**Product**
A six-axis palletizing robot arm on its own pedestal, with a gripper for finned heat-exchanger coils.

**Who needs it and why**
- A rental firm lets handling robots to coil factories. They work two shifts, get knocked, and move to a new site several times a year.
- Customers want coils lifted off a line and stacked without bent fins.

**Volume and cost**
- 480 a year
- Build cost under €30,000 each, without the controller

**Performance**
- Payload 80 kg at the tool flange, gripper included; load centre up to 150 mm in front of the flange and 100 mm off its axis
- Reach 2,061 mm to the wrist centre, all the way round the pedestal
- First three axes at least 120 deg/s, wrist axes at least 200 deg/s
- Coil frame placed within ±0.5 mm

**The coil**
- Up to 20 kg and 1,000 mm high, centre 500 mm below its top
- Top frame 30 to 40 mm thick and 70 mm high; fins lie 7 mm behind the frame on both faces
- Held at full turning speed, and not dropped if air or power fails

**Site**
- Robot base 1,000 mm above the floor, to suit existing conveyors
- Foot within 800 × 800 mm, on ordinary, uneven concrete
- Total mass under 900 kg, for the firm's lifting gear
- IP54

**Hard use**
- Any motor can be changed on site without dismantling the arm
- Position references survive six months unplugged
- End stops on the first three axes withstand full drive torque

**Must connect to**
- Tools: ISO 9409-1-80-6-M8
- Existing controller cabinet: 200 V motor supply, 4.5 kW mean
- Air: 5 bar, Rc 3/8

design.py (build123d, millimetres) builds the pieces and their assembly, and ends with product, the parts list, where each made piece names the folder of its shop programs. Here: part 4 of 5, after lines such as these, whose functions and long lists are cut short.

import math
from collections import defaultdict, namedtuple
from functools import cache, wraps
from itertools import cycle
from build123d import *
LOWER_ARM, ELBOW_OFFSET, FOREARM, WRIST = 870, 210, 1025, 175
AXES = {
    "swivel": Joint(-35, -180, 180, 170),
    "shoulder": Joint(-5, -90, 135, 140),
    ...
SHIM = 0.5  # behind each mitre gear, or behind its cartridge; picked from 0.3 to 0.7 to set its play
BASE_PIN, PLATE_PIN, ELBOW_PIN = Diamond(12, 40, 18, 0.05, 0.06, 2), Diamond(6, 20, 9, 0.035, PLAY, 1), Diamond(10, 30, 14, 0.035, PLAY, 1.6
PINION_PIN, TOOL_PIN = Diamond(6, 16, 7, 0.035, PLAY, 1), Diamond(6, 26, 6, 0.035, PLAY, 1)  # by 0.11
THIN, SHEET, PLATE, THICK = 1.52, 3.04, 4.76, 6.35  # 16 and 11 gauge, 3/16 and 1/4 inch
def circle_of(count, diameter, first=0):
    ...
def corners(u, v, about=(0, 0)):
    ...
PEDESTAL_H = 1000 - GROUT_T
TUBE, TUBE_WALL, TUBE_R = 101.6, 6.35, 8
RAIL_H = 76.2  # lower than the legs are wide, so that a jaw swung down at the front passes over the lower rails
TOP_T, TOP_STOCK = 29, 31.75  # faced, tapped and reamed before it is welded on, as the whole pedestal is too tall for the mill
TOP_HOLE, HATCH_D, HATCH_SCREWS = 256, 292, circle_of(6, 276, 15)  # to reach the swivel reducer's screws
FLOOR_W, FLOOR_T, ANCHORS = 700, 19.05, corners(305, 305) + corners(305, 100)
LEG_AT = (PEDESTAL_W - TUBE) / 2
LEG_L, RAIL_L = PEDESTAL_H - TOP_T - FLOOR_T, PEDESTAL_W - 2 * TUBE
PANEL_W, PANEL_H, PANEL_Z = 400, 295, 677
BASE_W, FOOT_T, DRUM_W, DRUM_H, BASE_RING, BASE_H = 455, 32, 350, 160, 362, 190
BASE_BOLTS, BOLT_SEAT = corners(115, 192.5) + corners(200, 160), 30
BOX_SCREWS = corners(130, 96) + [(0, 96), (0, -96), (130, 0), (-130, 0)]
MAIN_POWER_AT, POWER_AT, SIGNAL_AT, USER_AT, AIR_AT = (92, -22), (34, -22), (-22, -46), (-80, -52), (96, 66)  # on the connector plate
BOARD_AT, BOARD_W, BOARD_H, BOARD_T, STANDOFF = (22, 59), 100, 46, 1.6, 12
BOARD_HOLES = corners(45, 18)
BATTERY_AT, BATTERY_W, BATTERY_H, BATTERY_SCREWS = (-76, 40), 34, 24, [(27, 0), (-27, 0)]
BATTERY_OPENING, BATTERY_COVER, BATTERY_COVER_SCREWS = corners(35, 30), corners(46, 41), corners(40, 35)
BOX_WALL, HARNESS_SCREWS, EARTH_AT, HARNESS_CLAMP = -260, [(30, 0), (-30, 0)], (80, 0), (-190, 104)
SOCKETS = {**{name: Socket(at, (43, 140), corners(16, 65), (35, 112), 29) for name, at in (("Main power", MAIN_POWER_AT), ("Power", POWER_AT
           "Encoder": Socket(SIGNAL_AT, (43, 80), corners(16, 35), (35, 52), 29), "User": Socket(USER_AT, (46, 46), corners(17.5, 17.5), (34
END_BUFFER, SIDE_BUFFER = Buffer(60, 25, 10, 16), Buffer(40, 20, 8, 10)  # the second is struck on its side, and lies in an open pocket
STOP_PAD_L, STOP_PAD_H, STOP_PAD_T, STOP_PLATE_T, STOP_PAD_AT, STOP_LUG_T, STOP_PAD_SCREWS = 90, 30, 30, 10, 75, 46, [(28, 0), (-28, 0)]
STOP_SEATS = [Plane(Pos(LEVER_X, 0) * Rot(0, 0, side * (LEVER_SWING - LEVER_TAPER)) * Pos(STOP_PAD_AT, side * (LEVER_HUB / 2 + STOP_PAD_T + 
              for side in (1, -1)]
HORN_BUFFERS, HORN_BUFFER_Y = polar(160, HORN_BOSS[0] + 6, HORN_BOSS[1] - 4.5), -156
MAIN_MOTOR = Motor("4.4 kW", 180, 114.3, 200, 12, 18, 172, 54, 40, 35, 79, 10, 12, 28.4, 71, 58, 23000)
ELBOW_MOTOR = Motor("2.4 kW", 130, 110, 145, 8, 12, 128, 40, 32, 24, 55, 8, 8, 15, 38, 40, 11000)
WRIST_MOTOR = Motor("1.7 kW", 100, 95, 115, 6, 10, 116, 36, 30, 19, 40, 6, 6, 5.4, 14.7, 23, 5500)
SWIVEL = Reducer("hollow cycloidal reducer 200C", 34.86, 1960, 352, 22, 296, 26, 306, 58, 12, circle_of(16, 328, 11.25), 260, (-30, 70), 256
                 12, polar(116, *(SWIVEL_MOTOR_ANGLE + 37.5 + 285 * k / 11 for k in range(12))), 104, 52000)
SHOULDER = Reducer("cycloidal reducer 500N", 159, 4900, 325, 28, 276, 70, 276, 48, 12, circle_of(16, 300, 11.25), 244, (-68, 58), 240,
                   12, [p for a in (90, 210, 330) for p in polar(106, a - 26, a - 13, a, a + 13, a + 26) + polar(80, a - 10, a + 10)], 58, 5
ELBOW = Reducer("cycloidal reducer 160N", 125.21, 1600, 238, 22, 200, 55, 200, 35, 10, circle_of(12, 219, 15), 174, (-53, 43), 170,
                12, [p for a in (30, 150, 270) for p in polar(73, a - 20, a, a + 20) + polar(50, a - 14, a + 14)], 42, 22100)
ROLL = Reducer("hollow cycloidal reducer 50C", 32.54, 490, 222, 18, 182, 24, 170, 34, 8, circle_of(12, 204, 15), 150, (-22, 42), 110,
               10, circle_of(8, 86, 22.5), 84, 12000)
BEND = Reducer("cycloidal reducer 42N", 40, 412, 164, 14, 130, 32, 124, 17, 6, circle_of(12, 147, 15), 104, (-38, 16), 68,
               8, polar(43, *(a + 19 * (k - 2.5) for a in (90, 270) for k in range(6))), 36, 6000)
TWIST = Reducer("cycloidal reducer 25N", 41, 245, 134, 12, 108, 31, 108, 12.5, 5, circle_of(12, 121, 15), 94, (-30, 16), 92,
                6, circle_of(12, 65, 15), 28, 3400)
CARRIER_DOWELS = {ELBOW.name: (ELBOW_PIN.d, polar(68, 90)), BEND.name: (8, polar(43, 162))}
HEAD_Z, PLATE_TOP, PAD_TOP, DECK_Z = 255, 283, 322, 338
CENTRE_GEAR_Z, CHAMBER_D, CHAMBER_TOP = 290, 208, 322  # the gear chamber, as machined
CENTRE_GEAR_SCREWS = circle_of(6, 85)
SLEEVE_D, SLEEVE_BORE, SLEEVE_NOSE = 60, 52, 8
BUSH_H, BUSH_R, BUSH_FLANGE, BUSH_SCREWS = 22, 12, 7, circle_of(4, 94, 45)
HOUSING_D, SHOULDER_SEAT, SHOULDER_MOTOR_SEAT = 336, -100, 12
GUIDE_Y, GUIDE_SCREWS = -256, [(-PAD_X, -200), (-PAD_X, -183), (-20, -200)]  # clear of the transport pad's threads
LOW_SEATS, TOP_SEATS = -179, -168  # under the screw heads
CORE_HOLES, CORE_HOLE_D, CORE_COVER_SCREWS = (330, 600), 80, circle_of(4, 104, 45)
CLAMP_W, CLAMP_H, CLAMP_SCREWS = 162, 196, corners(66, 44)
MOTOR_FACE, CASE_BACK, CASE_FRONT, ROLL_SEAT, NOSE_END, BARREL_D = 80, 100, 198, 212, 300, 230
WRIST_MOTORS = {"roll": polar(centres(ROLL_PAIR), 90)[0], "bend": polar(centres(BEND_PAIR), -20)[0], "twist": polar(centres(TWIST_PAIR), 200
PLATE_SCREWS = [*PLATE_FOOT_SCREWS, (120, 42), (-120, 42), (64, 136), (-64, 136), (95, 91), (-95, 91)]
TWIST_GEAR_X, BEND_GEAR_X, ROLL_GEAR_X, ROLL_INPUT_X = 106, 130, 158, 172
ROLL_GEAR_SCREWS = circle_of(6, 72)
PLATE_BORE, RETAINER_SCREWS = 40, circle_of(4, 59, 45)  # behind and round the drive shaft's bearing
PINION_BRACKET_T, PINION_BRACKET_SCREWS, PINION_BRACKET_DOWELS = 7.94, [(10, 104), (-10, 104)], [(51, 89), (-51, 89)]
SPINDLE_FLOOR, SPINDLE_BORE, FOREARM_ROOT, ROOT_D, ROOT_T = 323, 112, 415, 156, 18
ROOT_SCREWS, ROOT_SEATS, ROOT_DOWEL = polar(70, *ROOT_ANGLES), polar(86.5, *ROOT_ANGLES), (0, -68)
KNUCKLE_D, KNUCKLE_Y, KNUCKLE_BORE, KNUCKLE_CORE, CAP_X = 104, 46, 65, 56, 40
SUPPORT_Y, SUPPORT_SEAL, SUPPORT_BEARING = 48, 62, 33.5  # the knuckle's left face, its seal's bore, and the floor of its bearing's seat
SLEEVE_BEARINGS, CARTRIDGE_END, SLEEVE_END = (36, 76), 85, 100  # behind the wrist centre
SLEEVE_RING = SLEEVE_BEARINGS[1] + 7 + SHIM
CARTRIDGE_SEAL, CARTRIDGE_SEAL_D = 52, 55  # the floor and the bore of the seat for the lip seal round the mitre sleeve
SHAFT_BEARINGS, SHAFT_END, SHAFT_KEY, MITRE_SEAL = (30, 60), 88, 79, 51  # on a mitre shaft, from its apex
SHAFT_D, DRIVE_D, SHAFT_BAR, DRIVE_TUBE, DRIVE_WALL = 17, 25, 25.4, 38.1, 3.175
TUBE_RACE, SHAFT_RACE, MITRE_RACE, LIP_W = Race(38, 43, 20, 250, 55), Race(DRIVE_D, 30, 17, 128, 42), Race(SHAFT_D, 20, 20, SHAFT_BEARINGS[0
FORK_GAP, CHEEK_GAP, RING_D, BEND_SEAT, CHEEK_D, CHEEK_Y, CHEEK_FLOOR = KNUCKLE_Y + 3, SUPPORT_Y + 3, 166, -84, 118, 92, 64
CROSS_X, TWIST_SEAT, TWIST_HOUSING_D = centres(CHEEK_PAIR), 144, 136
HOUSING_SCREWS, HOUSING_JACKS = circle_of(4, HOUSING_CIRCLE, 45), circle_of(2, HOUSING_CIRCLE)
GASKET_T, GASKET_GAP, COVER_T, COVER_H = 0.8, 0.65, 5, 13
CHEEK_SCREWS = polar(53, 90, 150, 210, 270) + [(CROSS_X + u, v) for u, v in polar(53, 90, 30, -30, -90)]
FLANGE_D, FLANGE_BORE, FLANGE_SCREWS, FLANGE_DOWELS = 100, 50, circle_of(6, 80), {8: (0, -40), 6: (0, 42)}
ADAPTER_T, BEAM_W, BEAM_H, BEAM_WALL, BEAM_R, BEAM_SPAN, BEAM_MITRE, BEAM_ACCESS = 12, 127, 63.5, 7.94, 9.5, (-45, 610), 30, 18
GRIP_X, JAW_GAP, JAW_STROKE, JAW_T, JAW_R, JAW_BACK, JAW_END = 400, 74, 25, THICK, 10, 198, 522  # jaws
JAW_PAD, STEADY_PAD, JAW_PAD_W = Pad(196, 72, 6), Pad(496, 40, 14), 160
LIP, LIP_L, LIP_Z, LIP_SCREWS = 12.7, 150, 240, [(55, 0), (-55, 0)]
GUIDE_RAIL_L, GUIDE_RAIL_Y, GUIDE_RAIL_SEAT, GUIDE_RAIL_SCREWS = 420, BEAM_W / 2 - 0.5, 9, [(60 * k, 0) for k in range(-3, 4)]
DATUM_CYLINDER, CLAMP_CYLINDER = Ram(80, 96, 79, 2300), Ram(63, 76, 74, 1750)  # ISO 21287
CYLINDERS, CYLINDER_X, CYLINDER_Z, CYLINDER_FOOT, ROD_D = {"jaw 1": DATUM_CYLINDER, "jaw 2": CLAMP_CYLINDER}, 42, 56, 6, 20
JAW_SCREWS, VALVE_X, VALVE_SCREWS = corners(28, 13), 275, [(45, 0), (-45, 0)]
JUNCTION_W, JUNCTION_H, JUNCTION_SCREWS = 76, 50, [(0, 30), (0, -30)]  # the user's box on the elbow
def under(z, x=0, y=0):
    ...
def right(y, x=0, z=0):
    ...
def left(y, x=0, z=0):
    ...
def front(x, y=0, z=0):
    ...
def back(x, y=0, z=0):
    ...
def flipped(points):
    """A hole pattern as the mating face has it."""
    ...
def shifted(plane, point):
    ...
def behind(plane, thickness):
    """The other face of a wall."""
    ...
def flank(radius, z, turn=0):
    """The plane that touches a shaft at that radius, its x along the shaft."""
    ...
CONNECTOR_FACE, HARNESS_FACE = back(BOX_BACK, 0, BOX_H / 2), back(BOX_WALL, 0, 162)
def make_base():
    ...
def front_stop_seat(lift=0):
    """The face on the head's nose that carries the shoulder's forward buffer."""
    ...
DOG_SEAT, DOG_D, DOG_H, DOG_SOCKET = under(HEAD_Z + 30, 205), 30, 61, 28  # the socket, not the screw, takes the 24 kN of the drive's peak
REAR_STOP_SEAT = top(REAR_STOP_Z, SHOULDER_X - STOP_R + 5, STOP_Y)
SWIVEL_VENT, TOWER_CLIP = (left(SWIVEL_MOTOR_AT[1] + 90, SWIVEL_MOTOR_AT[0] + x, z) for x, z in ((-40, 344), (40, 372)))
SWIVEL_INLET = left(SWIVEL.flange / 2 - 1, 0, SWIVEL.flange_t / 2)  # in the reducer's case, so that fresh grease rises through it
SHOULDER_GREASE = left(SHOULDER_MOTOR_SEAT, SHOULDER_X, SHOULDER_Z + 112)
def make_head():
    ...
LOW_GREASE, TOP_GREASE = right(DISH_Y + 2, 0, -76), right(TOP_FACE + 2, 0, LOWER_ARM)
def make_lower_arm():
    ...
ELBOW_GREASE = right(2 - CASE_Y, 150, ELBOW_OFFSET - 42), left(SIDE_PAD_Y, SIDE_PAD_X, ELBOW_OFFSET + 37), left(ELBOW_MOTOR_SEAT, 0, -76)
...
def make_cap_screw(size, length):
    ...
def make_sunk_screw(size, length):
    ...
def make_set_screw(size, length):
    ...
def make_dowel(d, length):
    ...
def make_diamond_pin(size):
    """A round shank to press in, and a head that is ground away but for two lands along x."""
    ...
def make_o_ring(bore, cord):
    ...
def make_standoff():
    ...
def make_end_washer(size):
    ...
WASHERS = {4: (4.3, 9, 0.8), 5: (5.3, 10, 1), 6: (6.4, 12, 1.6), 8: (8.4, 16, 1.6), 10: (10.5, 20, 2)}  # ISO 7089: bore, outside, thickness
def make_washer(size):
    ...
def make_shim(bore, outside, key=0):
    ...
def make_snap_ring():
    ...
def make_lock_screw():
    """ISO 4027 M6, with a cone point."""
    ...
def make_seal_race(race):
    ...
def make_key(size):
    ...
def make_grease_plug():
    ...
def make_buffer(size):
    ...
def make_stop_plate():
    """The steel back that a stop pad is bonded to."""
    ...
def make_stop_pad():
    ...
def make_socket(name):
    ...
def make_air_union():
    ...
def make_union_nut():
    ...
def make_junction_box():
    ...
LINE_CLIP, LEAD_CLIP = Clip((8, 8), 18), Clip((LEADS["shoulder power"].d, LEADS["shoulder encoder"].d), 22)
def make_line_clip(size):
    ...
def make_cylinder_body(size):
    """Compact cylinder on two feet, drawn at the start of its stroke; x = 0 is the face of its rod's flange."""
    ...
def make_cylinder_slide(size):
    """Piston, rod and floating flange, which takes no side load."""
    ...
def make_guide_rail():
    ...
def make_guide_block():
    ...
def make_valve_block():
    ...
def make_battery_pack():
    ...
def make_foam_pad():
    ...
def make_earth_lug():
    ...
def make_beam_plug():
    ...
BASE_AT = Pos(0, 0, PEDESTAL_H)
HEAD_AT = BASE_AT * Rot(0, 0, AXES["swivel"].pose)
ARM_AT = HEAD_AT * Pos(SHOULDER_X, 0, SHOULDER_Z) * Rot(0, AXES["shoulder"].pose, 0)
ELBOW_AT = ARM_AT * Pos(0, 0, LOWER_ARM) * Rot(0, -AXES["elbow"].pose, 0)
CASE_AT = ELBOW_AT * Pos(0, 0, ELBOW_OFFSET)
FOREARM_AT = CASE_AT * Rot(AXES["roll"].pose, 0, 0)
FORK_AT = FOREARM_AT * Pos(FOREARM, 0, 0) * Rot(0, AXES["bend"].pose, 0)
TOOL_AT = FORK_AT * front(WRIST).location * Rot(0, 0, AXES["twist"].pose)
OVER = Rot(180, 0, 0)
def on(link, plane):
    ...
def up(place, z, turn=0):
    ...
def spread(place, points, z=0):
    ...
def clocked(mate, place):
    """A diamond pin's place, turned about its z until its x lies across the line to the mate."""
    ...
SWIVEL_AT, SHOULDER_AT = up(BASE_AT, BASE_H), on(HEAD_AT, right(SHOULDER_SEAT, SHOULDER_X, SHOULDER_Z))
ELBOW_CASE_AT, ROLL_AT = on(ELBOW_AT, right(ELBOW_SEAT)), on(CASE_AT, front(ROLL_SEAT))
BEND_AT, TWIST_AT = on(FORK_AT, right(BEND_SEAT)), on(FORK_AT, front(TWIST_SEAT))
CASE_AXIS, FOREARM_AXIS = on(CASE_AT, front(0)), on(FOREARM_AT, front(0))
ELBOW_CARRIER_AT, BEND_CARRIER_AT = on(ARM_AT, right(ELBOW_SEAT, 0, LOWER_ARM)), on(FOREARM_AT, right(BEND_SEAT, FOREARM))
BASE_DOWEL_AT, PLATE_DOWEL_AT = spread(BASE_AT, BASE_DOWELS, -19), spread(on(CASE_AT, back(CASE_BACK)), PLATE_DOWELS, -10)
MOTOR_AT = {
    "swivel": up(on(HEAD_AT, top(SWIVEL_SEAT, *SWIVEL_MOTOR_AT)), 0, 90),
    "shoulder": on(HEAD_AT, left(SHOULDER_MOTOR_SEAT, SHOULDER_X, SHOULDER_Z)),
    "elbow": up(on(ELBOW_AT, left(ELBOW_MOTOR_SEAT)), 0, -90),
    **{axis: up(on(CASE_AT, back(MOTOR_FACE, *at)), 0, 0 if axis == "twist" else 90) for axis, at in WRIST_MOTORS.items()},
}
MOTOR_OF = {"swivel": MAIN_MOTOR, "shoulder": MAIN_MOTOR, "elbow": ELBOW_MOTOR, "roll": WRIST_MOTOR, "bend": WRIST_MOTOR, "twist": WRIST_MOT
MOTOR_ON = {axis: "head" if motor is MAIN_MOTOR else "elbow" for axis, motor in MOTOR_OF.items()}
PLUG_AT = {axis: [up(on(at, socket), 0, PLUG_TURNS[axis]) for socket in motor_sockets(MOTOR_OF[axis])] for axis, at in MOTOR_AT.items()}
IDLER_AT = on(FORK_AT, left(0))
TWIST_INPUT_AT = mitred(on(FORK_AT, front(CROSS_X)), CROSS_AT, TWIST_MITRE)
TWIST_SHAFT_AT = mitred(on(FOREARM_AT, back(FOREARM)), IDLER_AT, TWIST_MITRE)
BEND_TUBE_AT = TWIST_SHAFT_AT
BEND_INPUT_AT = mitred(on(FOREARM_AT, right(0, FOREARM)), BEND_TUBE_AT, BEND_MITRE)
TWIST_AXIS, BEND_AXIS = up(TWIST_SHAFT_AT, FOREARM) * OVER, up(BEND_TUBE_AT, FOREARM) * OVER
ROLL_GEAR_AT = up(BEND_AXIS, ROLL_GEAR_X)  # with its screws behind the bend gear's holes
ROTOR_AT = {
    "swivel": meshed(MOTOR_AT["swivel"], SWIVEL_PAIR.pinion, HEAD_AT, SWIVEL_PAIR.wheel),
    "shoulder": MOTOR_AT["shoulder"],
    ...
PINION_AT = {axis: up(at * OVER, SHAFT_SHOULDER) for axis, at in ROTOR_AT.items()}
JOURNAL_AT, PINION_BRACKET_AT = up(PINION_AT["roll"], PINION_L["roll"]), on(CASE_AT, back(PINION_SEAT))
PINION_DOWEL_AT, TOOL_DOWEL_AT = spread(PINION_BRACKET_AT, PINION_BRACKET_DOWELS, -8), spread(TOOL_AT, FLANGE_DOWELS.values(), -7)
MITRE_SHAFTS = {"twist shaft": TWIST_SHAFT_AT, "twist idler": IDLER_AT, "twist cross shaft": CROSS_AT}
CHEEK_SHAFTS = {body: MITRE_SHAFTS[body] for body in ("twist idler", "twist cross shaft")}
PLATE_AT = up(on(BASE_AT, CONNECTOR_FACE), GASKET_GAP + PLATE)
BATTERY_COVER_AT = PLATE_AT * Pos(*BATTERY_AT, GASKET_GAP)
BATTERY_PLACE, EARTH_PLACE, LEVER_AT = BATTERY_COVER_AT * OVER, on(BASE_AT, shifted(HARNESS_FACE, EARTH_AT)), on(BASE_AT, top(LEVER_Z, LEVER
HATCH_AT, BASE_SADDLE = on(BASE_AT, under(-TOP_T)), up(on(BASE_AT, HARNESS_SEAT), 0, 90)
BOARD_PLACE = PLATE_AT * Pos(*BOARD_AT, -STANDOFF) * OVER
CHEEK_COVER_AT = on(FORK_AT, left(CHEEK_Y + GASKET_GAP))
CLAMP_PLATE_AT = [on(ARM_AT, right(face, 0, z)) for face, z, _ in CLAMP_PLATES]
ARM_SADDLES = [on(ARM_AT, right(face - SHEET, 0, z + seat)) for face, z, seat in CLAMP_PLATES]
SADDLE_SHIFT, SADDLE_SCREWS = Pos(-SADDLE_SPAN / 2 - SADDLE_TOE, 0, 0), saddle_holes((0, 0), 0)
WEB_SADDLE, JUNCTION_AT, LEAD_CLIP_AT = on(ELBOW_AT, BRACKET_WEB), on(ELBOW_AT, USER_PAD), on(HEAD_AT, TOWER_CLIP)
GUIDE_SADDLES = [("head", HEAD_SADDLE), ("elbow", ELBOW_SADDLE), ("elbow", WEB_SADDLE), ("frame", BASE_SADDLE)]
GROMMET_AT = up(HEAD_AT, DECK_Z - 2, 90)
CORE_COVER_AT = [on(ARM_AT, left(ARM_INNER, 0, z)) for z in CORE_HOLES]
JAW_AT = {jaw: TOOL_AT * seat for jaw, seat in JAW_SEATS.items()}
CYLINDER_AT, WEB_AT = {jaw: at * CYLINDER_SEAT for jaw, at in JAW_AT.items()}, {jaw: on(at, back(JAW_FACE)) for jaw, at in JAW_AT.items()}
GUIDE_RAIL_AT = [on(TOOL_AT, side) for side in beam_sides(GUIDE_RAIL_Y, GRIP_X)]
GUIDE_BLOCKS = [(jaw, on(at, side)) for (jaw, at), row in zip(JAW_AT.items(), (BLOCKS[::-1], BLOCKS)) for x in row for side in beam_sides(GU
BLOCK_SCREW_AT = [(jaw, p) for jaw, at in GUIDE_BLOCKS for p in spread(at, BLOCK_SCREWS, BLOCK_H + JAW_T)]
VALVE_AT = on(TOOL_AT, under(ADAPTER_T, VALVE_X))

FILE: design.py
GREASE_PLUGS = [*[("head", on(HEAD_AT, port)) for port in (SWIVEL_VENT, SHOULDER_GREASE)], ("frame", on(SWIVEL_AT, SWIVEL_INLET)), ("lower arm", on(ARM_AT, LOW_GREASE)), ("lower arm", on(ARM_AT, TOP_GREASE)),
                *[("elbow", on(ELBOW_AT, port)) for port in ELBOW_GREASE], ("fork", up(BEND_AT, BEND.flange_t + BEND_COVER_H)), *[("fork", at) for at in spread(CHEEK_COVER_AT, CHEEK_GREASE, COVER_H)],
                ("forearm", on(FOREARM_AT, KNUCKLE_GREASE)), ("fork", on(FORK_AT, FORK_GREASE)), ("tool", up(TOOL_AT, -FLANGE_T))]
# Ball bearings: the body of the inner ring, the body of the outer ring, the place.
SMALL_BEARINGS = [(body, "fork" if body in CHEEK_SHAFTS else "bend tube", up(at, z)) for body, at in MITRE_SHAFTS.items() for z in SHAFT_BEARINGS]
THIN_BEARINGS = [("bend tube", "forearm", up(BEND_TUBE_AT, z)) for z in SLEEVE_BEARINGS] + [("bend tube", "roll input", up(CASE_AXIS, ROLL_GEAR_X)), ("fork", "forearm", up(IDLER_AT, SUPPORT_BEARING))]

PARTS, COPIES, PLACES, BODIES = {}, defaultdict(list), {}, defaultdict(list)


def each(name, part, carried):
    """Copies of a piece at (body, place), entered in the product's lists."""
    PARTS[name] = part
    for body, place in carried:
        copy = f"{name}-{len(COPIES[name]) + 1}"
        COPIES[name].append(copy)
        BODIES[body].append(copy)
        PLACES[copy] = place
        yield place * part


def put(name, part, body, *places):
    return each(name, part, [(body, place) for place in places])


def motors(motor, z=0):
    return [(MOTOR_ON[axis], up(MOTOR_AT[axis], z)) for axis in AXES if MOTOR_OF[axis] is motor]


def rotors(motor):
    return [(f"{axis} rotor", ROTOR_AT[axis]) for axis in AXES if MOTOR_OF[axis] is motor]


def along(shafts, z):
    return [(body, up(at, z)) for body, at in shafts.items()]


if __name__ == "__main__":
    assembly = Compound(children=[
        *put("Floor plate", make_floor_plate(), "frame", Pos()),  # Floor plate
        *put("Pedestal leg", make_pedestal_leg(), "frame", *[Pos(x, y, FLOOR_T) * Rot(0, 0, 180 * (x > 0)) for x, y in corners(LEG_AT, LEG_AT)]),  # Pedestal leg
        *put("Pedestal rail", make_pedestal_rail(), "frame", *[Rot(0, 0, turn) * front(-RAIL_L / 2, -LEG_AT, z).location for z in (FLOOR_T + RAIL_H / 2, PEDESTAL_H - TOP_T - RAIL_H / 2) for turn in range(0, 360, 90)]),  # Pedestal rail
        *put("Pedestal top", make_pedestal_top(), "frame", up(BASE_AT, -TOP_T)),  # Pedestal top
        *put("Pedestal panel", make_pedestal_panel(), "frame", right(TUBE / 2 - LEG_AT + SHEET, 0, PANEL_Z).location),  # Pedestal panel
        *put("Base", make_base(), "frame", BASE_AT),  # Base
        *put("Base dowel", make_dowel(BASE_PIN.d, BASE_PIN.length), "frame", BASE_DOWEL_AT[0]),  # Base dowel
        *put("Base diamond pin", make_diamond_pin(BASE_PIN), "frame", clocked(*BASE_DOWEL_AT)),  # Base diamond pin
        *put("Base bolt", make_cap_screw(20, 55), "frame", *spread(BASE_AT, BASE_BOLTS, BOLT_SEAT)),  # Base bolt
        *put("Pedestal hatch", make_pedestal_hatch(), "frame", HATCH_AT),  # Pedestal hatch
        *put("Hatch screw", make_cap_screw(6, 10), "frame", *spread(HATCH_AT, flipped(HATCH_SCREWS), THIN)),  # Hatch screw
        *put("Harness bracket", make_harness_bracket(), "frame", on(BASE_AT, HARNESS_FOOT)),  # Harness bracket
        *put("Harness bracket screw", make_cap_screw(6, 14), "frame", *spread(on(BASE_AT, HARNESS_FACE), HARNESS_SCREWS, THICK)),  # Harness bracket screw
        *put("Earth lug", make_earth_lug(), "frame", EARTH_PLACE),  # Earth lug
        *put("Earth screw", make_cap_screw(6, 10), "frame", up(EARTH_PLACE, 1)),  # Earth screw
        *put("Connector gasket", make_connector_gasket(), "frame", on(BASE_AT, CONNECTOR_FACE)),  # Connector gasket
        *put("Connector plate", make_connector_plate(), "frame", up(PLATE_AT, -PLATE)),  # Connector plate
        *put("Connector plate screw", make_cap_screw(6, 16), "frame", *spread(PLATE_AT, BOX_SCREWS)),  # Connector plate screw
        *put("Main power socket", make_socket("Main power"), "frame", PLATE_AT * Pos(MAIN_POWER_AT)),  # Main power socket
        *put("Power socket", make_socket("Power"), "frame", PLATE_AT * Pos(POWER_AT)),  # Power socket
        *put("Encoder socket", make_socket("Encoder"), "frame", PLATE_AT * Pos(SIGNAL_AT)),  # Encoder socket
        *put("User socket", make_socket("User"), "frame", PLATE_AT * Pos(USER_AT)),  # User socket
        *put("Socket screw", make_cap_screw(4, 8), "frame", *[at for s in SOCKETS.values() for at in spread(PLATE_AT, about(s.at, s.screws), 4)]),  # Socket screw
        *put("Air union", make_air_union(), "frame", PLATE_AT * Pos(AIR_AT)),  # Air union
        *put("Union nut", make_union_nut(), "frame", PLATE_AT * Pos(*AIR_AT, -PLATE) * OVER),  # Union nut
        *put("Standoff", make_standoff(), "frame", *[at * OVER for at in spread(PLATE_AT, about(BOARD_AT, BOARD_HOLES))]),  # Standoff
        *put("Backup board", make_backup_board(), "frame", BOARD_PLACE),  # Backup board
        *put("Board screw", make_cap_screw(3, 6), "frame", *spread(BOARD_PLACE, BOARD_HOLES, BOARD_T)),  # Board screw
        *put("Battery pack", make_battery_pack(), "frame", BATTERY_PLACE),  # Battery pack
        *put("Foam pad", make_foam_pad(), "frame", up(BATTERY_PLACE, BATTERY_H)),  # Foam pad
        *put("Battery strap", make_battery_strap(), "frame", BATTERY_PLACE * Pos(BATTERY_SCREWS[1][0] - STRAP_TOE, 0)),  # Battery strap
        *put("Strap screw", make_cap_screw(4, 6), "frame", *spread(BATTERY_PLACE, BATTERY_SCREWS, THIN)),  # Strap screw
        *put("Battery gasket", make_battery_gasket(), "frame", PLATE_AT * Pos(BATTERY_AT)),  # Battery gasket
        *put("Battery cover", make_battery_cover(), "frame", BATTERY_COVER_AT),  # Battery cover
        *put("Battery cover screw", make_cap_screw(4, 10), "frame", *spread(BATTERY_COVER_AT, BATTERY_COVER_SCREWS, PLATE)),  # Battery cover screw
        *put("Stop lever", make_stop_lever(), "stop lever", LEVER_AT),  # Stop lever
        *put("Lever pin", make_lever_pin(), "frame", LEVER_AT),  # Lever pin
        *put("Stop plate", make_stop_plate(), "frame", *[on(BASE_AT, seat) for seat in STOP_SEATS]),  # Stop plate
        *put("Stop pad", make_stop_pad(), "frame", *[on(BASE_AT, seat) for seat in STOP_SEATS]),  # Stop pad
        *put("Stop screw", make_cap_screw(8, 55), "frame", *[p for seat in STOP_SEATS for p in spread(on(BASE_AT, behind(seat, STOP_LUG_T)), STOP_PAD_SCREWS)]),  # Stop screw
        *put("Side buffer", make_buffer(SIDE_BUFFER), "lower arm", *spread(on(ARM_AT, left(HORN_BUFFER_Y, 0, LOWER_ARM)), flipped(HORN_BUFFERS))),  # Side buffer
        # swivel
        *put("Swivel reducer case", make_reducer_case(SWIVEL), "frame", SWIVEL_AT),  # Swivel reducer case
        *put("Swivel main bearing", make_main_bearing(SWIVEL), "frame", *[up(SWIVEL_AT, z) for z in main_bearing_seats(SWIVEL)]),  # Swivel main bearing
        *put("Swivel reducer carrier", make_reducer_carrier(SWIVEL), "head", up(HEAD_AT, BASE_H)),  # Swivel reducer carrier
        *put("Swivel reducer input", make_reducer_input(SWIVEL), "swivel input", up(HEAD_AT, BASE_H)),  # Swivel reducer input
        *put("Swivel O-ring", make_o_ring(SWIVEL.spigot - 3.5, 2), "frame", up(SWIVEL_AT, -8)),  # Swivel O-ring
        *put("Swivel case screw", make_cap_screw(12, 45), "frame", *spread(SWIVEL_AT, SWIVEL.screws, SWIVEL.flange_t)),  # Swivel case screw
        *put("Swivel carrier screw", make_cap_screw(12, 120), "head", *[at * OVER for at in spread(HEAD_AT, SWIVEL.outs, CARRIER_Z)]),  # Swivel carrier screw
        *put("Centre gear", make_centre_gear(), "swivel input", up(HEAD_AT, CENTRE_GEAR_Z)),  # Centre gear
        *put("Centre gear screw", make_cap_screw(6, 30), "swivel input", *spread(HEAD_AT, CENTRE_GEAR_SCREWS, CENTRE_GEAR_Z + 22)),  # Centre gear screw
        *put("Swivel pinion", make_swivel_pinion(), "swivel rotor", PINION_AT["swivel"]),  # Swivel pinion
        *put("Swivel pinion washer", make_swivel_pinion_washer(), "swivel rotor", up(PINION_AT["swivel"], SWIVEL_PINION_L)),  # Swivel pinion washer
        *put("Swivel pinion screw", make_cap_screw(12, 60), "swivel rotor", up(PINION_AT["swivel"], SWIVEL_PINION_L + HUB_WASHER_T)),  # Swivel pinion screw
        *put("Cable sleeve", make_cable_sleeve(), "head", up(HEAD_AT, SLEEVE_Z)),  # Cable sleeve
        *put("Sleeve seal", make_lip_seal(SLEEVE_D, 75, 8), "head", up(HEAD_AT, CARRIER_Z)),  # Sleeve seal
        *put("Harness bush", make_harness_bush(), "head", up(HEAD_AT, BUSH_Z)),  # Harness bush
        *put("Bush washer", make_washer(4), "head", *spread(on(HEAD_AT, under(CARRIER_Z)), BUSH_SCREWS, BUSH_FLANGE)),  # Bush washer
        *put("Bush screw", make_cap_screw(4, 16), "head", *spread(on(HEAD_AT, under(CARRIER_Z)), BUSH_SCREWS, BUSH_FLANGE + WASHERS[4][2])),  # Bush screw
        *put("Head", make_head(), "head", HEAD_AT),  # Head
        *put("Swivel dog", make_swivel_dog(), "head", on(HEAD_AT, DOG_SEAT)),  # Swivel dog
        *put("Swivel dog screw", make_cap_screw(10, 70), "head", up(on(HEAD_AT, DOG_SEAT), DOG_H - 11)),  # Swivel dog screw
        *put("Buffer", make_buffer(END_BUFFER), "head", on(HEAD_AT, front_stop_seat()), on(HEAD_AT, REAR_STOP_SEAT)),  # Buffer
        *each("Main motor stator", make_motor_stator(MAIN_MOTOR), motors(MAIN_MOTOR)),  # Main motor stator
        *each("Main motor rotor", make_motor_rotor(MAIN_MOTOR), rotors(MAIN_MOTOR)),  # Main motor rotor
        *each("Main motor brake", make_motor_brake(MAIN_MOTOR), motors(MAIN_MOTOR)),  # Main motor brake
        *each("Main motor encoder", make_motor_encoder(MAIN_MOTOR), motors(MAIN_MOTOR)),  # Main motor encoder
        *each("Main motor O-ring", make_o_ring(o_ring_bore(MAIN_MOTOR), 1.5), motors(MAIN_MOTOR, 0.6)),  # Main motor O-ring
        *each("Main motor screw", make_cap_screw(12, 35), [(body, p) for body, at in motors(MAIN_MOTOR, MAIN_MOTOR.flange) for p in spread(at, circle_of(4, MAIN_MOTOR.circle, 45))]),  # Main motor screw
        # shoulder
        *put("Shoulder reducer case", make_reducer_case(SHOULDER), "head", SHOULDER_AT),  # Shoulder reducer case
        *put("Shoulder main bearing", make_main_bearing(SHOULDER), "head", *[up(SHOULDER_AT, z) for z in main_bearing_seats(SHOULDER)]),  # Shoulder main bearing
        *put("Shoulder reducer carrier", make_reducer_carrier(SHOULDER), "lower arm", on(ARM_AT, right(SHOULDER_SEAT))),  # Shoulder reducer carrier
        *put("Shoulder reducer input", make_reducer_input(SHOULDER), "shoulder rotor", SHOULDER_AT),  # Shoulder reducer input
        *put("Shoulder O-ring", make_o_ring(SHOULDER.spigot - 3.5, 2), "head", up(SHOULDER_AT, -8)),  # Shoulder O-ring
        *put("Shoulder case screw", make_cap_screw(12, 50), "head", *spread(SHOULDER_AT, SHOULDER.screws, SHOULDER.flange_t)),  # Shoulder case screw
        *put("Shoulder input screw", make_cap_screw(12, 60), "shoulder rotor", up(SHOULDER_AT, INPUT_END[SHOULDER.name])),  # Shoulder input screw
        *put("Shoulder carrier screw", make_cap_screw(12, 40), "lower arm", *spread(on(ARM_AT, right(LOW_SEATS)), SHOULDER.outs)),  # Shoulder carrier screw
        *put("Lower arm", make_lower_arm(), "lower arm", ARM_AT),  # Lower arm
        *put("Core cover", make_core_cover(), "lower arm", *CORE_COVER_AT),  # Core cover
        *put("Core cover screw", make_cap_screw(5, 10), "lower arm", *[p for at in CORE_COVER_AT for p in spread(at, CORE_COVER_SCREWS, THIN)]),  # Core cover screw
        # elbow
        *put("Elbow reducer case", make_reducer_case(ELBOW), "elbow", ELBOW_CASE_AT),  # Elbow reducer case
        *put("Elbow main bearing", make_main_bearing(ELBOW), "elbow", *[up(ELBOW_CASE_AT, z) for z in main_bearing_seats(ELBOW)]),  # Elbow main bearing
        *put("Elbow reducer carrier", make_reducer_carrier(ELBOW), "lower arm", ELBOW_CARRIER_AT),  # Elbow reducer carrier
        *put("Elbow reducer input", make_reducer_input(ELBOW), "elbow rotor", ELBOW_CASE_AT),  # Elbow reducer input
        *put("Elbow O-ring", make_o_ring(ELBOW.spigot - 3.5, 2), "elbow", up(ELBOW_CASE_AT, -8)),  # Elbow O-ring
        *put("Elbow case screw", make_cap_screw(10, 45), "elbow", *spread(ELBOW_CASE_AT, ELBOW.screws, ELBOW.flange_t)),  # Elbow case screw
        *put("Elbow input screw", make_cap_screw(8, 50), "elbow rotor", up(ELBOW_CASE_AT, INPUT_END[ELBOW.name])),  # Elbow input screw
        *put("Elbow carrier screw", make_cap_screw(12, 60), "lower arm", *spread(on(ARM_AT, right(TOP_SEATS, 0, LOWER_ARM)), ELBOW.outs)),  # Elbow carrier screw
        *put("Elbow carrier diamond pin", make_diamond_pin(ELBOW_PIN), "lower arm", clocked(ELBOW_CARRIER_AT, *spread(ELBOW_CARRIER_AT, CARRIER_DOWELS[ELBOW.name][1], ELBOW.span[1] - 15))),  # Elbow carrier diamond pin
        *put("Elbow housing", make_elbow_housing(), "elbow", ELBOW_AT),  # Elbow housing
        *each("Elbow motor stator", make_motor_stator(ELBOW_MOTOR), motors(ELBOW_MOTOR)),  # Elbow motor stator
        *each("Elbow motor rotor", make_motor_rotor(ELBOW_MOTOR), rotors(ELBOW_MOTOR)),  # Elbow motor rotor
        *each("Elbow motor brake", make_motor_brake(ELBOW_MOTOR), motors(ELBOW_MOTOR)),  # Elbow motor brake
        *each("Elbow motor encoder", make_motor_encoder(ELBOW_MOTOR), motors(ELBOW_MOTOR)),  # Elbow motor encoder
        *each("Elbow motor O-ring", make_o_ring(o_ring_bore(ELBOW_MOTOR), 1.5), motors(ELBOW_MOTOR, 0.6)),  # Elbow motor O-ring
        *put("Elbow motor screw", make_cap_screw(8, 25), "elbow", *spread(MOTOR_AT["elbow"], circle_of(4, ELBOW_MOTOR.circle, 45), ELBOW_MOTOR.flange)),  # Elbow motor screw
        # wrist motors and their gears
        *put("Motor plate", make_motor_plate(), "elbow", up(CASE_AXIS, MOTOR_FACE)),  # Motor plate
        *put("Motor plate dowel", make_dowel(PLATE_PIN.d, PLATE_PIN.length), "elbow", PLATE_DOWEL_AT[0]),  # Motor plate dowel
        *put("Motor plate diamond pin", make_diamond_pin(PLATE_PIN), "elbow", clocked(*PLATE_DOWEL_AT)),  # Motor plate diamond pin
        *put("Motor plate screw", make_cap_screw(8, 35), "elbow", *spread(on(CASE_AT, back(MOTOR_FACE)), PLATE_SCREWS)),  # Motor plate screw
        *each("Wrist motor stator", make_motor_stator(WRIST_MOTOR), motors(WRIST_MOTOR)),  # Wrist motor stator
        *each("Wrist motor rotor", make_motor_rotor(WRIST_MOTOR), rotors(WRIST_MOTOR)),  # Wrist motor rotor
        *each("Wrist motor brake", make_motor_brake(WRIST_MOTOR), motors(WRIST_MOTOR)),  # Wrist motor brake
        *each("Wrist motor encoder", make_motor_encoder(WRIST_MOTOR), motors(WRIST_MOTOR)),  # Wrist motor encoder
        *each("Wrist motor O-ring", make_o_ring(o_ring_bore(WRIST_MOTOR), 1.5), motors(WRIST_MOTOR, 0.6)),  # Wrist motor O-ring
        *each("Wrist motor screw", make_cap_screw(6, 20), [(body, p) for body, at in motors(WRIST_MOTOR, WRIST_MOTOR.flange) for p in spread(at, circle_of(4, WRIST_MOTOR.circle, 45))]),  # Wrist motor screw
        *put("Roll pinion", make_roll_pinion(), "roll rotor", PINION_AT["roll"]),  # Roll pinion
        *put("Bend pinion", make_bend_pinion(), "bend rotor", PINION_AT["bend"]),  # Bend pinion
        *put("Twist pinion", make_twist_pinion(), "twist rotor", PINION_AT["twist"]),  # Twist pinion

        *each("Pinion washer", make_hub_washer(), [(f"{axis} rotor", up(PINION_AT[axis], PINION_L[axis])) for axis in ("bend", "twist")]),  # Pinion washer
        *put("Pinion journal", make_pinion_journal(), "roll rotor", JOURNAL_AT),  # Pinion journal
        *put("Pinion bearing inner ring", make_inner_ring(6803), "roll rotor", up(JOURNAL_AT, JOURNAL_BEARING)),  # Pinion bearing inner ring
        *put("Pinion bearing outer ring", make_outer_ring(6803), "elbow", up(JOURNAL_AT, JOURNAL_BEARING)),  # Pinion bearing outer ring
        *put("Pinion bracket", make_pinion_bracket(), "elbow", PINION_BRACKET_AT),  # Pinion bracket
        *put("Pinion bracket dowel", make_dowel(PINION_PIN.d, PINION_PIN.length), "elbow", PINION_DOWEL_AT[0]),  # Pinion bracket dowel
        *put("Pinion bracket diamond pin", make_diamond_pin(PINION_PIN), "elbow", clocked(*PINION_DOWEL_AT)),  # Pinion bracket diamond pin
        *put("Pinion bracket screw", make_cap_screw(6, 20), "elbow", *spread(PINION_BRACKET_AT, PINION_BRACKET_SCREWS, PINION_BRACKET_T)),  # Pinion bracket screw
        *put("Roll pinion screw", make_cap_screw(6, 70), "roll rotor", up(JOURNAL_AT, JOURNAL_SEAT)),  # Roll pinion screw
        *put("Bend pinion screw", make_cap_screw(6, 45), "bend rotor", up(PINION_AT["bend"], PINION_L["bend"] + HUB_WASHER_T)),  # Bend pinion screw
        *put("Twist pinion screw", make_cap_screw(6, 20), "twist rotor", up(PINION_AT["twist"], PINION_L["twist"] + HUB_WASHER_T)),  # Twist pinion screw
        *put("Roll gear", make_roll_gear(), "roll input", ROLL_GEAR_AT),  # Roll gear
        *put("Tube retainer", make_tube_retainer(), "roll input", ROLL_GEAR_AT * OVER),  # Tube retainer
        *put("Roll gear screw", make_cap_screw(5, 25), "roll input", *spread(ROLL_GEAR_AT * OVER, ROLL_GEAR_SCREWS, THIN)),  # Roll gear screw
        *put("Bend gear", make_bend_gear(), "bend tube", up(BEND_AXIS, BEND_GEAR_X)),  # Bend gear
        *put("Bend gear snap ring", make_snap_ring(), "bend tube", up(BEND_AXIS, BEND_GEAR_X + BEND_GEAR_RING)),  # Bend gear snap ring
        *put("Twist gear", make_twist_gear(), "twist shaft", up(TWIST_AXIS, CASE_BACK)),  # Twist gear
        *put("Twist gear set screw", make_set_screw(5, 8), "twist shaft", on(TWIST_AXIS, flank(DRIVE_D / 2 + 8, CASE_BACK + TWIST_GEAR_SCREW, 180))),  # Twist gear set screw
        # roll
        *put("Roll reducer case", make_reducer_case(ROLL), "elbow", ROLL_AT),  # Roll reducer case
        *put("Roll main bearing", make_main_bearing(ROLL), "elbow", *[up(ROLL_AT, z) for z in main_bearing_seats(ROLL)]),  # Roll main bearing
        *put("Roll reducer carrier", make_reducer_carrier(ROLL), "forearm", up(FOREARM_AXIS, ROLL_SEAT)),  # Roll reducer carrier
        *put("Roll reducer input", make_reducer_input(ROLL), "roll input", up(ROLL_GEAR_AT, ROLL_SEAT - ROLL_GEAR_X)),  # Roll reducer input
        *put("Roll O-ring", make_o_ring(ROLL.spigot - 3.5, 2), "elbow", up(ROLL_AT, -8)),  # Roll O-ring
        *put("Roll nose", make_roll_nose(), "elbow", up(ROLL_AT, ROLL.flange_t)),  # Roll nose
        *put("Roll case washer", make_washer(8), "elbow", *spread(ROLL_AT, ROLL.screws, ROLL.flange_t + NOSE_T)),  # Roll case washer
        *put("Roll case screw", make_cap_screw(8, 50), "elbow", *spread(ROLL_AT, ROLL.screws, ROLL.flange_t + NOSE_T + WASHERS[8][2])),  # Roll case screw
        *put("Nose seal", make_lip_seal(SEAL_D, SEAL_SEAT, SEAL_W), "elbow", on(CASE_AT, back(NOSE_END))),  # Nose seal
        *put("Roll spindle", make_roll_spindle(), "forearm", FOREARM_AXIS),  # Roll spindle
        *put("Roll carrier washer", make_washer(10), "forearm", *spread(FOREARM_AXIS, ROLL.outs, SPINDLE_FLOOR)),  # Roll carrier washer
        *put("Roll carrier screw", make_cap_screw(10, 90), "forearm", *spread(FOREARM_AXIS, ROLL.outs, SPINDLE_FLOOR + WASHERS[10][2])),  # Roll carrier screw
        *put("Forearm dowel", make_dowel(8, 20), "forearm", FOREARM_AXIS * Pos(*ROOT_DOWEL, FOREARM_ROOT - 10)),  # Forearm dowel
        *put("Forearm", make_forearm(), "forearm", FOREARM_AT),  # Forearm
        *put("Forearm washer", make_washer(8), "forearm", *spread(FOREARM_AXIS, ROOT_SCREWS, FOREARM_ROOT + ROOT_T)),  # Forearm washer
        *put("Forearm screw", make_cap_screw(8, 40), "forearm", *spread(FOREARM_AXIS, ROOT_SCREWS, FOREARM_ROOT + ROOT_T + WASHERS[8][2])),  # Forearm screw
        *put("End cap", make_end_cap(KNUCKLE_BORE, 8), "forearm", up(FOREARM_AXIS, FOREARM + CAP_X)),  # End cap
        # shafts through the forearm
        *put("Drive tube", make_drive_tube(), "bend tube", up(BEND_AXIS, DRIVE_TUBE_X)),  # Drive tube
        *put("Tube race", make_seal_race(TUBE_RACE), "bend tube", up(BEND_AXIS, TUBE_RACE.x)),  # Tube race
        *put("Tube seal", make_lip_seal(TUBE_RACE.d, TUBE_RACE.seat, LIP_W), "forearm", up(FOREARM_AXIS, SPINDLE_X + LIP_W + 4) * OVER),  # Tube seal
        *put("Mitre sleeve", make_mitre_sleeve(), "bend tube", BEND_TUBE_AT),  # Mitre sleeve
        *put("Sleeve shim", make_shim(45, 50), "bend tube", up(BEND_TUBE_AT, SLEEVE_RING)),  # Sleeve shim
        *put("Sleeve cartridge", make_sleeve_cartridge(), "forearm", BEND_TUBE_AT),  # Sleeve cartridge
        *put("Cartridge seal", make_lip_seal(45, CARTRIDGE_SEAL_D, LIP_W), "forearm", up(BEND_TUBE_AT, CARTRIDGE_SEAL) * OVER),  # Cartridge seal
        *put("Cartridge shim", make_shim(52, KNUCKLE_BORE - 0.2), "forearm", up(BEND_TUBE_AT, CARTRIDGE_END + SHIM)),  # Cartridge shim
        *put("Sleeve snap ring", make_snap_ring(), "bend tube", up(BEND_TUBE_AT, SLEEVE_RING)),  # Sleeve snap ring
        *put("Sleeve lock screw", make_lock_screw(), "forearm", *[on(FOREARM_AT, seat) for seat in LOCK_SEATS]),  # Sleeve lock screw
        *put("Drive shaft", make_drive_shaft(), "twist shaft", up(TWIST_AXIS, DRIVE_SHAFT_X)),  # Drive shaft
        *put("Drive shaft key", make_key(DRIVE_KEY), "twist shaft", on(TWIST_AXIS, flank(DRIVE_D / 2 - DRIVE_KEY.seat, DRIVE_KEY_X))),  # Drive shaft key
        *put("Shaft race", make_seal_race(SHAFT_RACE), "twist shaft", up(TWIST_AXIS, SHAFT_RACE.x)),  # Shaft race
        *put("Shaft seal", make_lip_seal(SHAFT_RACE.d, SHAFT_RACE.seat, LIP_W), "bend tube", up(BEND_AXIS, BEND_GEAR_X + LIP_W) * OVER),  # Shaft seal
        *put("Shaft bearing inner ring", make_inner_ring(6005), "twist shaft", up(CASE_AXIS, DRIVE_SHAFT_X)),  # Shaft bearing inner ring
        *put("Shaft bearing outer ring", make_outer_ring(6005), "elbow", up(CASE_AXIS, DRIVE_SHAFT_X)),  # Shaft bearing outer ring
        *put("Shaft retainer", make_shaft_retainer(), "elbow", up(CASE_AXIS, CASE_BACK)),  # Shaft retainer
        *put("Retainer screw", make_sunk_screw(4, 12), "elbow", *spread(CASE_AXIS, RETAINER_SCREWS, CASE_BACK + SHEET)),  # Retainer screw
        *put("Shaft washer", make_shaft_washer(), "twist shaft", up(TWIST_AXIS, DRIVE_SHAFT_X) * OVER),  # Shaft washer
        *put("Shaft screw", make_sunk_screw(6, 16), "twist shaft", up(TWIST_AXIS, DRIVE_SHAFT_X - HUB_WASHER_T) * OVER),  # Shaft screw
        *put("Shaft cap", make_end_cap(PLATE_BORE, 7), "elbow", on(CASE_AT, back(MOTOR_FACE))),  # Shaft cap
        *put("Coupling", make_coupling(), "twist shaft", up(TWIST_SHAFT_AT, CHEEK_GEAR_Z)),  # Coupling
        *put("Coupling washer", make_end_washer(6), "twist shaft", up(TWIST_SHAFT_AT, SHAFT_END + 1)),  # Coupling washer
        *put("Coupling screw", make_cap_screw(6, 12), "twist shaft", up(TWIST_SHAFT_AT, SHAFT_END + 3)),  # Coupling screw
        *each("Mitre shaft", make_mitre_shaft(), along(MITRE_SHAFTS, 0)),  # Mitre shaft
        *each("Mitre shaft shim", make_shim(SHAFT_D, 24), along(MITRE_SHAFTS, SHAFT_BEARINGS[0])),  # Mitre shaft shim
        *each("Bearing spacer", make_bearing_spacer(), along(CHEEK_SHAFTS, 0)),  # Bearing spacer
        *put("Mitre race", make_seal_race(MITRE_RACE), "twist shaft", up(TWIST_SHAFT_AT, MITRE_RACE.x)),  # Mitre race
        *put("Mitre seal", make_lip_seal(MITRE_RACE.d, MITRE_RACE.seat, LIP_W), "bend tube", up(BEND_TUBE_AT, MITRE_SEAL) * OVER),  # Mitre seal
        *each("Key", make_key(MITRE_KEY), [(body, on(at, flank(SHAFT_D / 2 - MITRE_KEY.seat, SHAFT_KEY))) for body, at in MITRE_SHAFTS.items()]),  # Key
        *each("Small bearing inner ring", make_inner_ring(6003), [(inner, at) for inner, _, at in SMALL_BEARINGS]),  # Small bearing inner ring
        *each("Small bearing outer ring", make_outer_ring(6003), [(outer, at) for _, outer, at in SMALL_BEARINGS]),  # Small bearing outer ring
        *each("Thin bearing inner ring", make_inner_ring(6809), [(inner, at) for inner, _, at in THIN_BEARINGS]),  # Thin bearing inner ring
        *each("Thin bearing outer ring", make_outer_ring(6809), [(outer, at) for _, outer, at in THIN_BEARINGS]),  # Thin bearing outer ring
        # bend
        *put("Knuckle seal", make_lip_seal(45, SUPPORT_SEAL, LIP_W), "forearm", on(FOREARM_AT, right(SUPPORT_Y, FOREARM))),  # Knuckle seal
        *put("Wrist fork", make_wrist_fork(), "fork", FORK_AT),  # Wrist fork
        *put("Bend reducer case", make_reducer_case(BEND), "fork", BEND_AT),  # Bend reducer case
        *put("Bend main bearing", make_main_bearing(BEND), "fork", *[up(BEND_AT, z) for z in main_bearing_seats(BEND)]),  # Bend main bearing
        *put("Bend reducer carrier", make_reducer_carrier(BEND), "forearm", BEND_CARRIER_AT),  # Bend reducer carrier
        *put("Bend reducer input", make_reducer_input(BEND), "bend input", up(BEND_INPUT_AT, -BEND_SEAT)),  # Bend reducer input
        *put("Bend O-ring", make_o_ring(BEND.spigot - 3.5, 2), "fork", up(BEND_AT, -8)),  # Bend O-ring
        *put("Bend mitre gear", make_bend_mitre_gear(), "bend input", BEND_INPUT_AT),  # Bend mitre gear
        *put("Bend mitre shim", make_shim(BEND_STUB, 30, 6), "bend input", up(BEND_INPUT_AT, KNUCKLE_Y)),  # Bend mitre shim
        *put("Bend mitre washer", make_hub_washer(), "bend input", up(BEND_INPUT_AT, BEND_MITRE_FLOOR) * OVER),  # Bend mitre washer
        *put("Bend mitre screw", make_cap_screw(6, 16), "bend input", up(BEND_INPUT_AT, BEND_MITRE_FLOOR - HUB_WASHER_T) * OVER),  # Bend mitre screw
        *put("Bend carrier screw", make_cap_screw(8, 70), "forearm", *spread(BEND_CARRIER_AT, BEND.outs, BEND.span[1])),  # Bend carrier screw
        *put("Bend carrier dowel", make_dowel(8, 20), "forearm", *spread(BEND_CARRIER_AT, CARRIER_DOWELS[BEND.name][1], BEND.span[0] - 10)),  # Bend carrier dowel
        *put("Bend cover", make_bend_cover(), "fork", up(BEND_AT, BEND.flange_t)),  # Bend cover
        *put("Bend case washer", make_washer(6), "fork", *spread(BEND_AT, BEND.screws, BEND.flange_t + BEND_COVER_T)),  # Bend case washer
        *put("Bend case screw", make_cap_screw(6, 40), "fork", *spread(BEND_AT, BEND.screws, BEND.flange_t + BEND_COVER_T + WASHERS[6][2])),  # Bend case screw
        # twist
        *put("Bearing housing", make_bearing_housing(), "fork", *CHEEK_SHAFTS.values()),  # Bearing housing
        *put("Housing screw", make_cap_screw(4, 12), "fork", *[p for at in CHEEK_SHAFTS.values() for p in spread(at, HOUSING_SCREWS, CHEEK_GEAR_Z)]),  # Housing screw
        *each("Cheek gear", make_cheek_gear(), along(CHEEK_SHAFTS, CHEEK_GEAR_Z)),  # Cheek gear
        *each("Cheek gear washer", make_end_washer(6), along(CHEEK_SHAFTS, SHAFT_END + 1)),  # Cheek gear washer
        *each("Cheek gear screw", make_cap_screw(6, 12), along(CHEEK_SHAFTS, SHAFT_END + 3)),  # Cheek gear screw
        *put("Cheek gasket", make_cheek_gasket(), "fork", up(IDLER_AT, CHEEK_Y)),  # Cheek gasket
        *put("Cheek cover", make_cheek_cover(), "fork", CHEEK_COVER_AT),  # Cheek cover
        *put("Cheek cover screw", make_cap_screw(5, 16), "fork", *spread(CHEEK_COVER_AT, CHEEK_SCREWS, COVER_T)),  # Cheek cover screw
        *put("Twist reducer case", make_reducer_case(TWIST), "fork", TWIST_AT),  # Twist reducer case
        *put("Twist main bearing", make_main_bearing(TWIST), "fork", *[up(TWIST_AT, z) for z in main_bearing_seats(TWIST)]),  # Twist main bearing
        *put("Twist reducer carrier", make_reducer_carrier(TWIST), "tool", up(TOOL_AT, TWIST_SEAT - WRIST)),  # Twist reducer carrier
        *put("Twist reducer input", make_reducer_input(TWIST), "twist input", up(TWIST_INPUT_AT, TWIST_SEAT - CROSS_X)),  # Twist reducer input
        *put("Twist O-ring", make_o_ring(TWIST.spigot - 3.5, 2), "fork", up(TWIST_AT, -8)),  # Twist O-ring
        *put("Twist mitre gear", make_twist_mitre_gear(), "twist input", TWIST_INPUT_AT),  # Twist mitre gear
        *put("Twist mitre shim", make_shim(TWIST_STUB, 20, 4), "twist input", up(TWIST_INPUT_AT, TWIST_MITRE_END)),  # Twist mitre shim
        *put("Twist mitre washer", make_twist_mitre_washer(), "twist input", up(TWIST_INPUT_AT, TWIST_MITRE_FLOOR) * OVER),  # Twist mitre washer
        *put("Twist mitre screw", make_cap_screw(5, 16), "twist input", up(TWIST_INPUT_AT, TWIST_MITRE_FLOOR - MITRE_WASHER_T) * OVER),  # Twist mitre screw
        *put("Twist case screw", make_cap_screw(5, 25), "fork", *spread(TWIST_AT, TWIST.screws, TWIST.flange_t)),  # Twist case screw
        *put("Tool flange", make_tool_flange(), "tool", TOOL_AT),  # Tool flange
        *put("Flange screw", make_cap_screw(6, 20), "tool", *spread(TOOL_AT, TWIST.outs, -7)),  # Flange screw
        *each("Grease plug", make_grease_plug(), GREASE_PLUGS),  # Grease plug
        # the harness's guides and plugs
        *put("Head guide", make_head_guide(), "head", on(HEAD_AT, GUIDE_FOOT)),  # Head guide
        *put("Head guide screw", make_cap_screw(8, 20), "head", *spread(HEAD_AT, GUIDE_SCREWS, PAD_TOP + THICK)),  # Head guide screw
        *put("Clamp plate", make_clamp_plate(), "lower arm", *CLAMP_PLATE_AT),  # Clamp plate
        *put("Clamp plate screw", make_cap_screw(6, 12), "lower arm", *[p for at in CLAMP_PLATE_AT for p in spread(at, CLAMP_SCREWS, SHEET)]),  # Clamp plate screw
        *put("Elbow bracket", make_elbow_bracket(), "elbow", on(ELBOW_AT, BRACKET_FOOT)),  # Elbow bracket
        *put("Elbow bracket screw", make_cap_screw(6, 16), "elbow", *spread(on(ELBOW_AT, BRACKET_PAD), BRACKET_SCREWS, THICK)),  # Elbow bracket screw
        *each("Saddle", make_saddle(), [(body, at * SADDLE_SHIFT) for body, at in [("lower arm", at) for at in ARM_SADDLES] + GUIDE_SADDLES]),  # Saddle
        *put("Arm saddle screw", make_cap_screw(6, 16), "lower arm", *[p for at in ARM_SADDLES for p in spread(at, SADDLE_SCREWS, THIN)]),  # Arm saddle screw
        *each("Guide saddle screw", make_cap_screw(6, 8), [(body, p) for body, at in GUIDE_SADDLES for p in spread(at, SADDLE_SCREWS, THIN)]),  # Guide saddle screw
        *put("Cable hood", make_cable_hood(), "elbow", on(ELBOW_AT, shifted(HOOD_PAD, (-13, 0)))),  # Cable hood
        *put("Hood screw", make_cap_screw(6, 14), "elbow", *spread(on(ELBOW_AT, HOOD_PAD), HOOD_SCREWS, PLATE)),  # Hood screw
        *put("Sleeve grommet", make_sleeve_grommet(), "head", GROMMET_AT),  # Sleeve grommet
        *put("Lead clip", make_line_clip(LEAD_CLIP), "head", LEAD_CLIP_AT),  # Lead clip
        *put("Lead clip screw", make_cap_screw(5, 30), "head", up(LEAD_CLIP_AT, LEAD_CLIP.height)),  # Lead clip screw
        *put("Junction box", make_junction_box(), "elbow", JUNCTION_AT),  # Junction box
        *put("User box screw", make_cap_screw(5, 60), "elbow", *spread(JUNCTION_AT, JUNCTION_SCREWS, JUNCTION_H)),  # User box screw
        *put("Main power plug", make_motor_plug(MAIN_MOTOR.plug), "head", *[PLUG_AT[axis][0] for axis in AXES if MOTOR_ON[axis] == "head"]),  # Main power plug
        *put("Elbow power plug", make_motor_plug(ELBOW_MOTOR.plug), "elbow", PLUG_AT["elbow"][0]),  # Elbow power plug
        *put("Power plug", make_motor_plug(WRIST_MOTOR.plug), "elbow", *[PLUG_AT[axis][0] for axis in WRIST_MOTORS]),  # Power plug
        *each("Encoder plug", make_motor_plug(ENCODER_PLUG), [(MOTOR_ON[axis], PLUG_AT[axis][1]) for axis in AXES]),  # Encoder plug
        *put("Line clip", make_line_clip(LINE_CLIP), "forearm", *[on(FOREARM_AT, left(HOSE_BOSS_Y, x)) for x in HOSE_BOSSES]),  # Line clip
        *put("Line clip screw", make_cap_screw(5, 25), "forearm", *[on(FOREARM_AT, left(HOSE_BOSS_Y + LINE_CLIP.height, x)) for x in HOSE_BOSSES]),  # Line clip screw
        # gripper
        *put("Tool adapter", make_tool_adapter(), "tool", TOOL_AT),  # Tool adapter
        *put("Tool dowel", make_dowel(8, TOOL_PIN.length), "tool", TOOL_DOWEL_AT[0]),  # Tool dowel
        *put("Tool diamond pin", make_diamond_pin(TOOL_PIN), "tool", clocked(*TOOL_DOWEL_AT)),  # Tool diamond pin
        *put("Gripper beam", make_gripper_beam(), "tool", TOOL_AT),  # Gripper beam
        *put("Beam plug", make_beam_plug(), "tool", on(TOOL_AT, front(BEAM_SPAN[1], 0, BEAM_MIDDLE))),  # Beam plug
        *put("Tool washer", make_washer(8), "tool", *spread(TOOL_AT, FLANGE_SCREWS, ADAPTER_T + BEAM_WALL)),  # Tool washer
        *put("Tool screw", make_cap_screw(8, 35), "tool", *spread(TOOL_AT, FLANGE_SCREWS, ADAPTER_T + BEAM_WALL + WASHERS[8][2])),  # Tool screw
        *put("Guide rail", make_guide_rail(), "tool", *GUIDE_RAIL_AT),  # Guide rail
        *put("Guide rail screw", make_cap_screw(5, 16), "tool", *[p for at in GUIDE_RAIL_AT for p in spread(at, GUIDE_RAIL_SCREWS, GUIDE_RAIL_SEAT)]),  # Guide rail screw
        *each("Guide block", make_guide_block(), GUIDE_BLOCKS),  # Guide block
        *each("Block washer", make_washer(5), BLOCK_SCREW_AT),  # Block washer
        *each("Block screw", make_cap_screw(5, 14), [(jaw, up(at, WASHERS[5][2])) for jaw, at in BLOCK_SCREW_AT]),  # Block screw
        *put("Datum cylinder body", make_cylinder_body(DATUM_CYLINDER), "tool", CYLINDER_AT["jaw 1"]),  # Datum cylinder body
        *put("Datum cylinder slide", make_cylinder_slide(DATUM_CYLINDER), "jaw 1", CYLINDER_AT["jaw 1"]),  # Datum cylinder slide
        *put("Cylinder body", make_cylinder_body(CLAMP_CYLINDER), "tool", CYLINDER_AT["jaw 2"]),  # Cylinder body
        *put("Cylinder slide", make_cylinder_slide(CLAMP_CYLINDER), "jaw 2", CYLINDER_AT["jaw 2"]),  # Cylinder slide
        *put("Cylinder screw", make_cap_screw(8, 14), "tool", *[p for jaw, at in CYLINDER_AT.items() for p in spread(at, cylinder_screws(CYLINDERS[jaw]), CYLINDER_FOOT)]),  # Cylinder screw
        *each("Jaw", make_jaw(), [(jaw, on(at, JAW_HOME)) for jaw, at in JAW_AT.items()]),  # Jaw
        *each("Jaw pad", make_jaw_pad(JAW_PAD), [(jaw, at * Pos(0, JAW_PAD.z)) for jaw, at in WEB_AT.items()]),  # Jaw pad
        *each("Steady pad", make_jaw_pad(STEADY_PAD), [(jaw, at * Pos(0, STEADY_PAD.z)) for jaw, at in WEB_AT.items()]),  # Steady pad
        *each("Jaw lip", make_jaw_lip(), [(jaw, at * Pos(0, LIP_Z)) for jaw, at in WEB_AT.items()]),  # Jaw lip
        *each("Lip screw", make_cap_screw(6, 16), [(jaw, p * OVER) for jaw, at in WEB_AT.items() for p in spread(at, about((0, LIP_Z), LIP_SCREWS), -JAW_T)]),  # Lip screw
        *each("Jaw screw", make_cap_screw(8, 16), [(jaw, p) for jaw, at in WEB_AT.items() for p in spread(at, about((0, BEAM_FLOOR + CYLINDER_Z), JAW_SCREWS))]),  # Jaw screw
        *put("Valve block", make_valve_block(), "tool", VALVE_AT),  # Valve block
        *put("Valve screw", make_cap_screw(5, 20), "tool", *spread(VALVE_AT, VALVE_SCREWS, 14)),  # Valve screw
    ])

    # ------------------------------------------------------------ pieces
    BLUE, CREAM, BLACK = "#1450b4 paint", "#c3c6b6 paint", "#1c1d20 paint"
    IRON, CAST_ALLOY, ALLOY, GEAR_STEEL = "ductile iron", "aluminium A356", "aluminium 6061-T6", "case-hardening steel 16MnCr5"
    MADE = [
        ("mild steel S235", CREAM, "Floor plate, Pedestal leg, Pedestal rail, Pedestal top, Pedestal panel"),
        (IRON, BLUE, "Base, Head, Lower arm"),
        (CAST_ALLOY, BLUE, "Elbow housing, Roll nose, Forearm, Wrist fork"),
        (ALLOY, BLUE, "Motor plate, Roll spindle, Bend cover, Cheek cover"),
        (GEAR_STEEL, "steel", "Centre gear, Swivel pinion, Roll pinion, Bend pinion, Twist pinion, Roll gear, Bend gear, Twist gear, Cheek gear, "
                              "Mitre sleeve, Mitre shaft, Bend mitre gear, Twist mitre gear"),
        ("steel C45", "steel", "Cable sleeve, Drive tube, Drive shaft, Coupling, Bearing housing, Bearing spacer, Sleeve cartridge, Pinion journal, Pinion washer, Shaft washer, "
                               "Swivel pinion washer, Twist mitre washer"),
        ("steel C45", "zinc steel", "Tool flange, Lever pin"),
        ("steel C45", BLUE, "Swivel dog, Stop lever"),
        ("mild steel S235", "steel", "Pinion bracket"),
        ("steel DC01", "steel", "Shaft retainer, Tube retainer"),
        ("mild steel S235", BLUE, "Connector plate, Battery cover"),
        ("mild steel S235", BLACK, "Head guide, Elbow bracket, Cable hood, Harness bracket"),
        ("steel DC01", BLUE, "Core cover"),
        ("steel DC01", CREAM, "Pedestal hatch"),
        ("steel DC01", BLACK, "Clamp plate"),
        ("steel DC01", "zinc steel", "Saddle, Battery strap"),
        ("mild steel S235", "zinc steel", "Jaw lip"),
        (ALLOY, "aluminium", "Tool adapter, Gripper beam"),
        ("aluminium 5052-H32", "aluminium", "Jaw"),
        ("rubber NBR", "black rubber", "Cheek gasket, Connector gasket, Battery gasket, Jaw pad, Steady pad, Sleeve grommet"),
        ("acetal (POM)", "black plastic", "Harness bush"),
        ("FR4", "green plastic", "Backup board"),
    ]
    pieces = {name: {"folder": name.lower().replace(" ", "_"), "material": material, "finish": finish} for material, finish, names in MADE for name in names.split(", ")}
    pieces["Bend mitre washer"] = dict(pieces["Pinion washer"])

    def buy(name, what, finish, grams=None, material="steel"):
        pieces[name] = {"bought": what, "finish": finish, "material": material, **({"grams": round(grams)} if grams else {})}

    REDUCERS = dict(zip(AXES, (SWIVEL, SHOULDER, ELBOW, ROLL, BEND, TWIST)))
    REDUCER_PARTS = ("reducer case", "main bearing", "reducer carrier", "reducer input")
    for axis, r in REDUCERS.items():
        names = [f"{axis.title()} {part}" for part in REDUCER_PARTS]
        volume = sum(PARTS[name].volume * len(COPIES[name]) for name in names)
        for name in names:
            buy(name, f"{r.name}, {r.ratio}:1, {r.rated} N m", BLUE if name.endswith("case") else "steel", r.grams * PARTS[name].volume / volume)
    for size, m in (("Main", MAIN_MOTOR), ("Elbow", ELBOW_MOTOR), ("Wrist", WRIST_MOTOR)):
        for part, finish, share in (("stator", BLACK, 0.55), ("rotor", "steel", 0.26), ("brake", BLACK, 0.16), ("encoder", BLACK, 0.03)):
            buy(f"{size} motor {part}", f"AC servo motor 200 V {m.name}, {m.rated} N m, to 4000 rpm, with 24 V brake and absolute encoder", finish, share * m.grams)
    for name in ("Coupling washer", "Cheek gear washer"):
        buy(name, "large washer ISO 7094 M6", "steel")
    for size, code, kind, grams in (("Small", 6003, "-2RS C4", 39), ("Shaft", 6005, " C4", 78), ("Pinion", 6803, " C3", 8), ("Thin", 6809, "-2RS C4", 40)):
        bore, _, outside, width = BEARINGS[code]
        for race in ("inner", "outer"):
            buy(f"{size} bearing {race} ring", f"ball bearing {code}{kind}, {bore} x {outside} x {width}", "steel", grams / 2)
    for name, pin in (("Base", BASE_PIN), ("Motor plate", PLATE_PIN), ("Elbow carrier", ELBOW_PIN), ("Pinion bracket", PINION_PIN), ("Tool", TOOL_PIN)):
        buy(f"{name} diamond pin", f"hardened diamond locating pin {pin.d} x {pin.length}, shank {pin.d + pin.tight:g}, head {pin.d - pin.play:g} with lands of {pin.land:g}", "steel")
    buy("Key", "parallel key DIN 6885 A 5 x 5 x 14", "steel")
    buy("Drive shaft key", "parallel key DIN 6885 A 8 x 7 x 20", "steel")
    for name, race in (("Tube race", TUBE_RACE), ("Shaft race", SHAFT_RACE), ("Mitre race", MITRE_RACE)):
        buy(name, f"hardened inner ring IR {race.bore} x {race.d} x {race.width}, ground without lead for a seal", "steel")
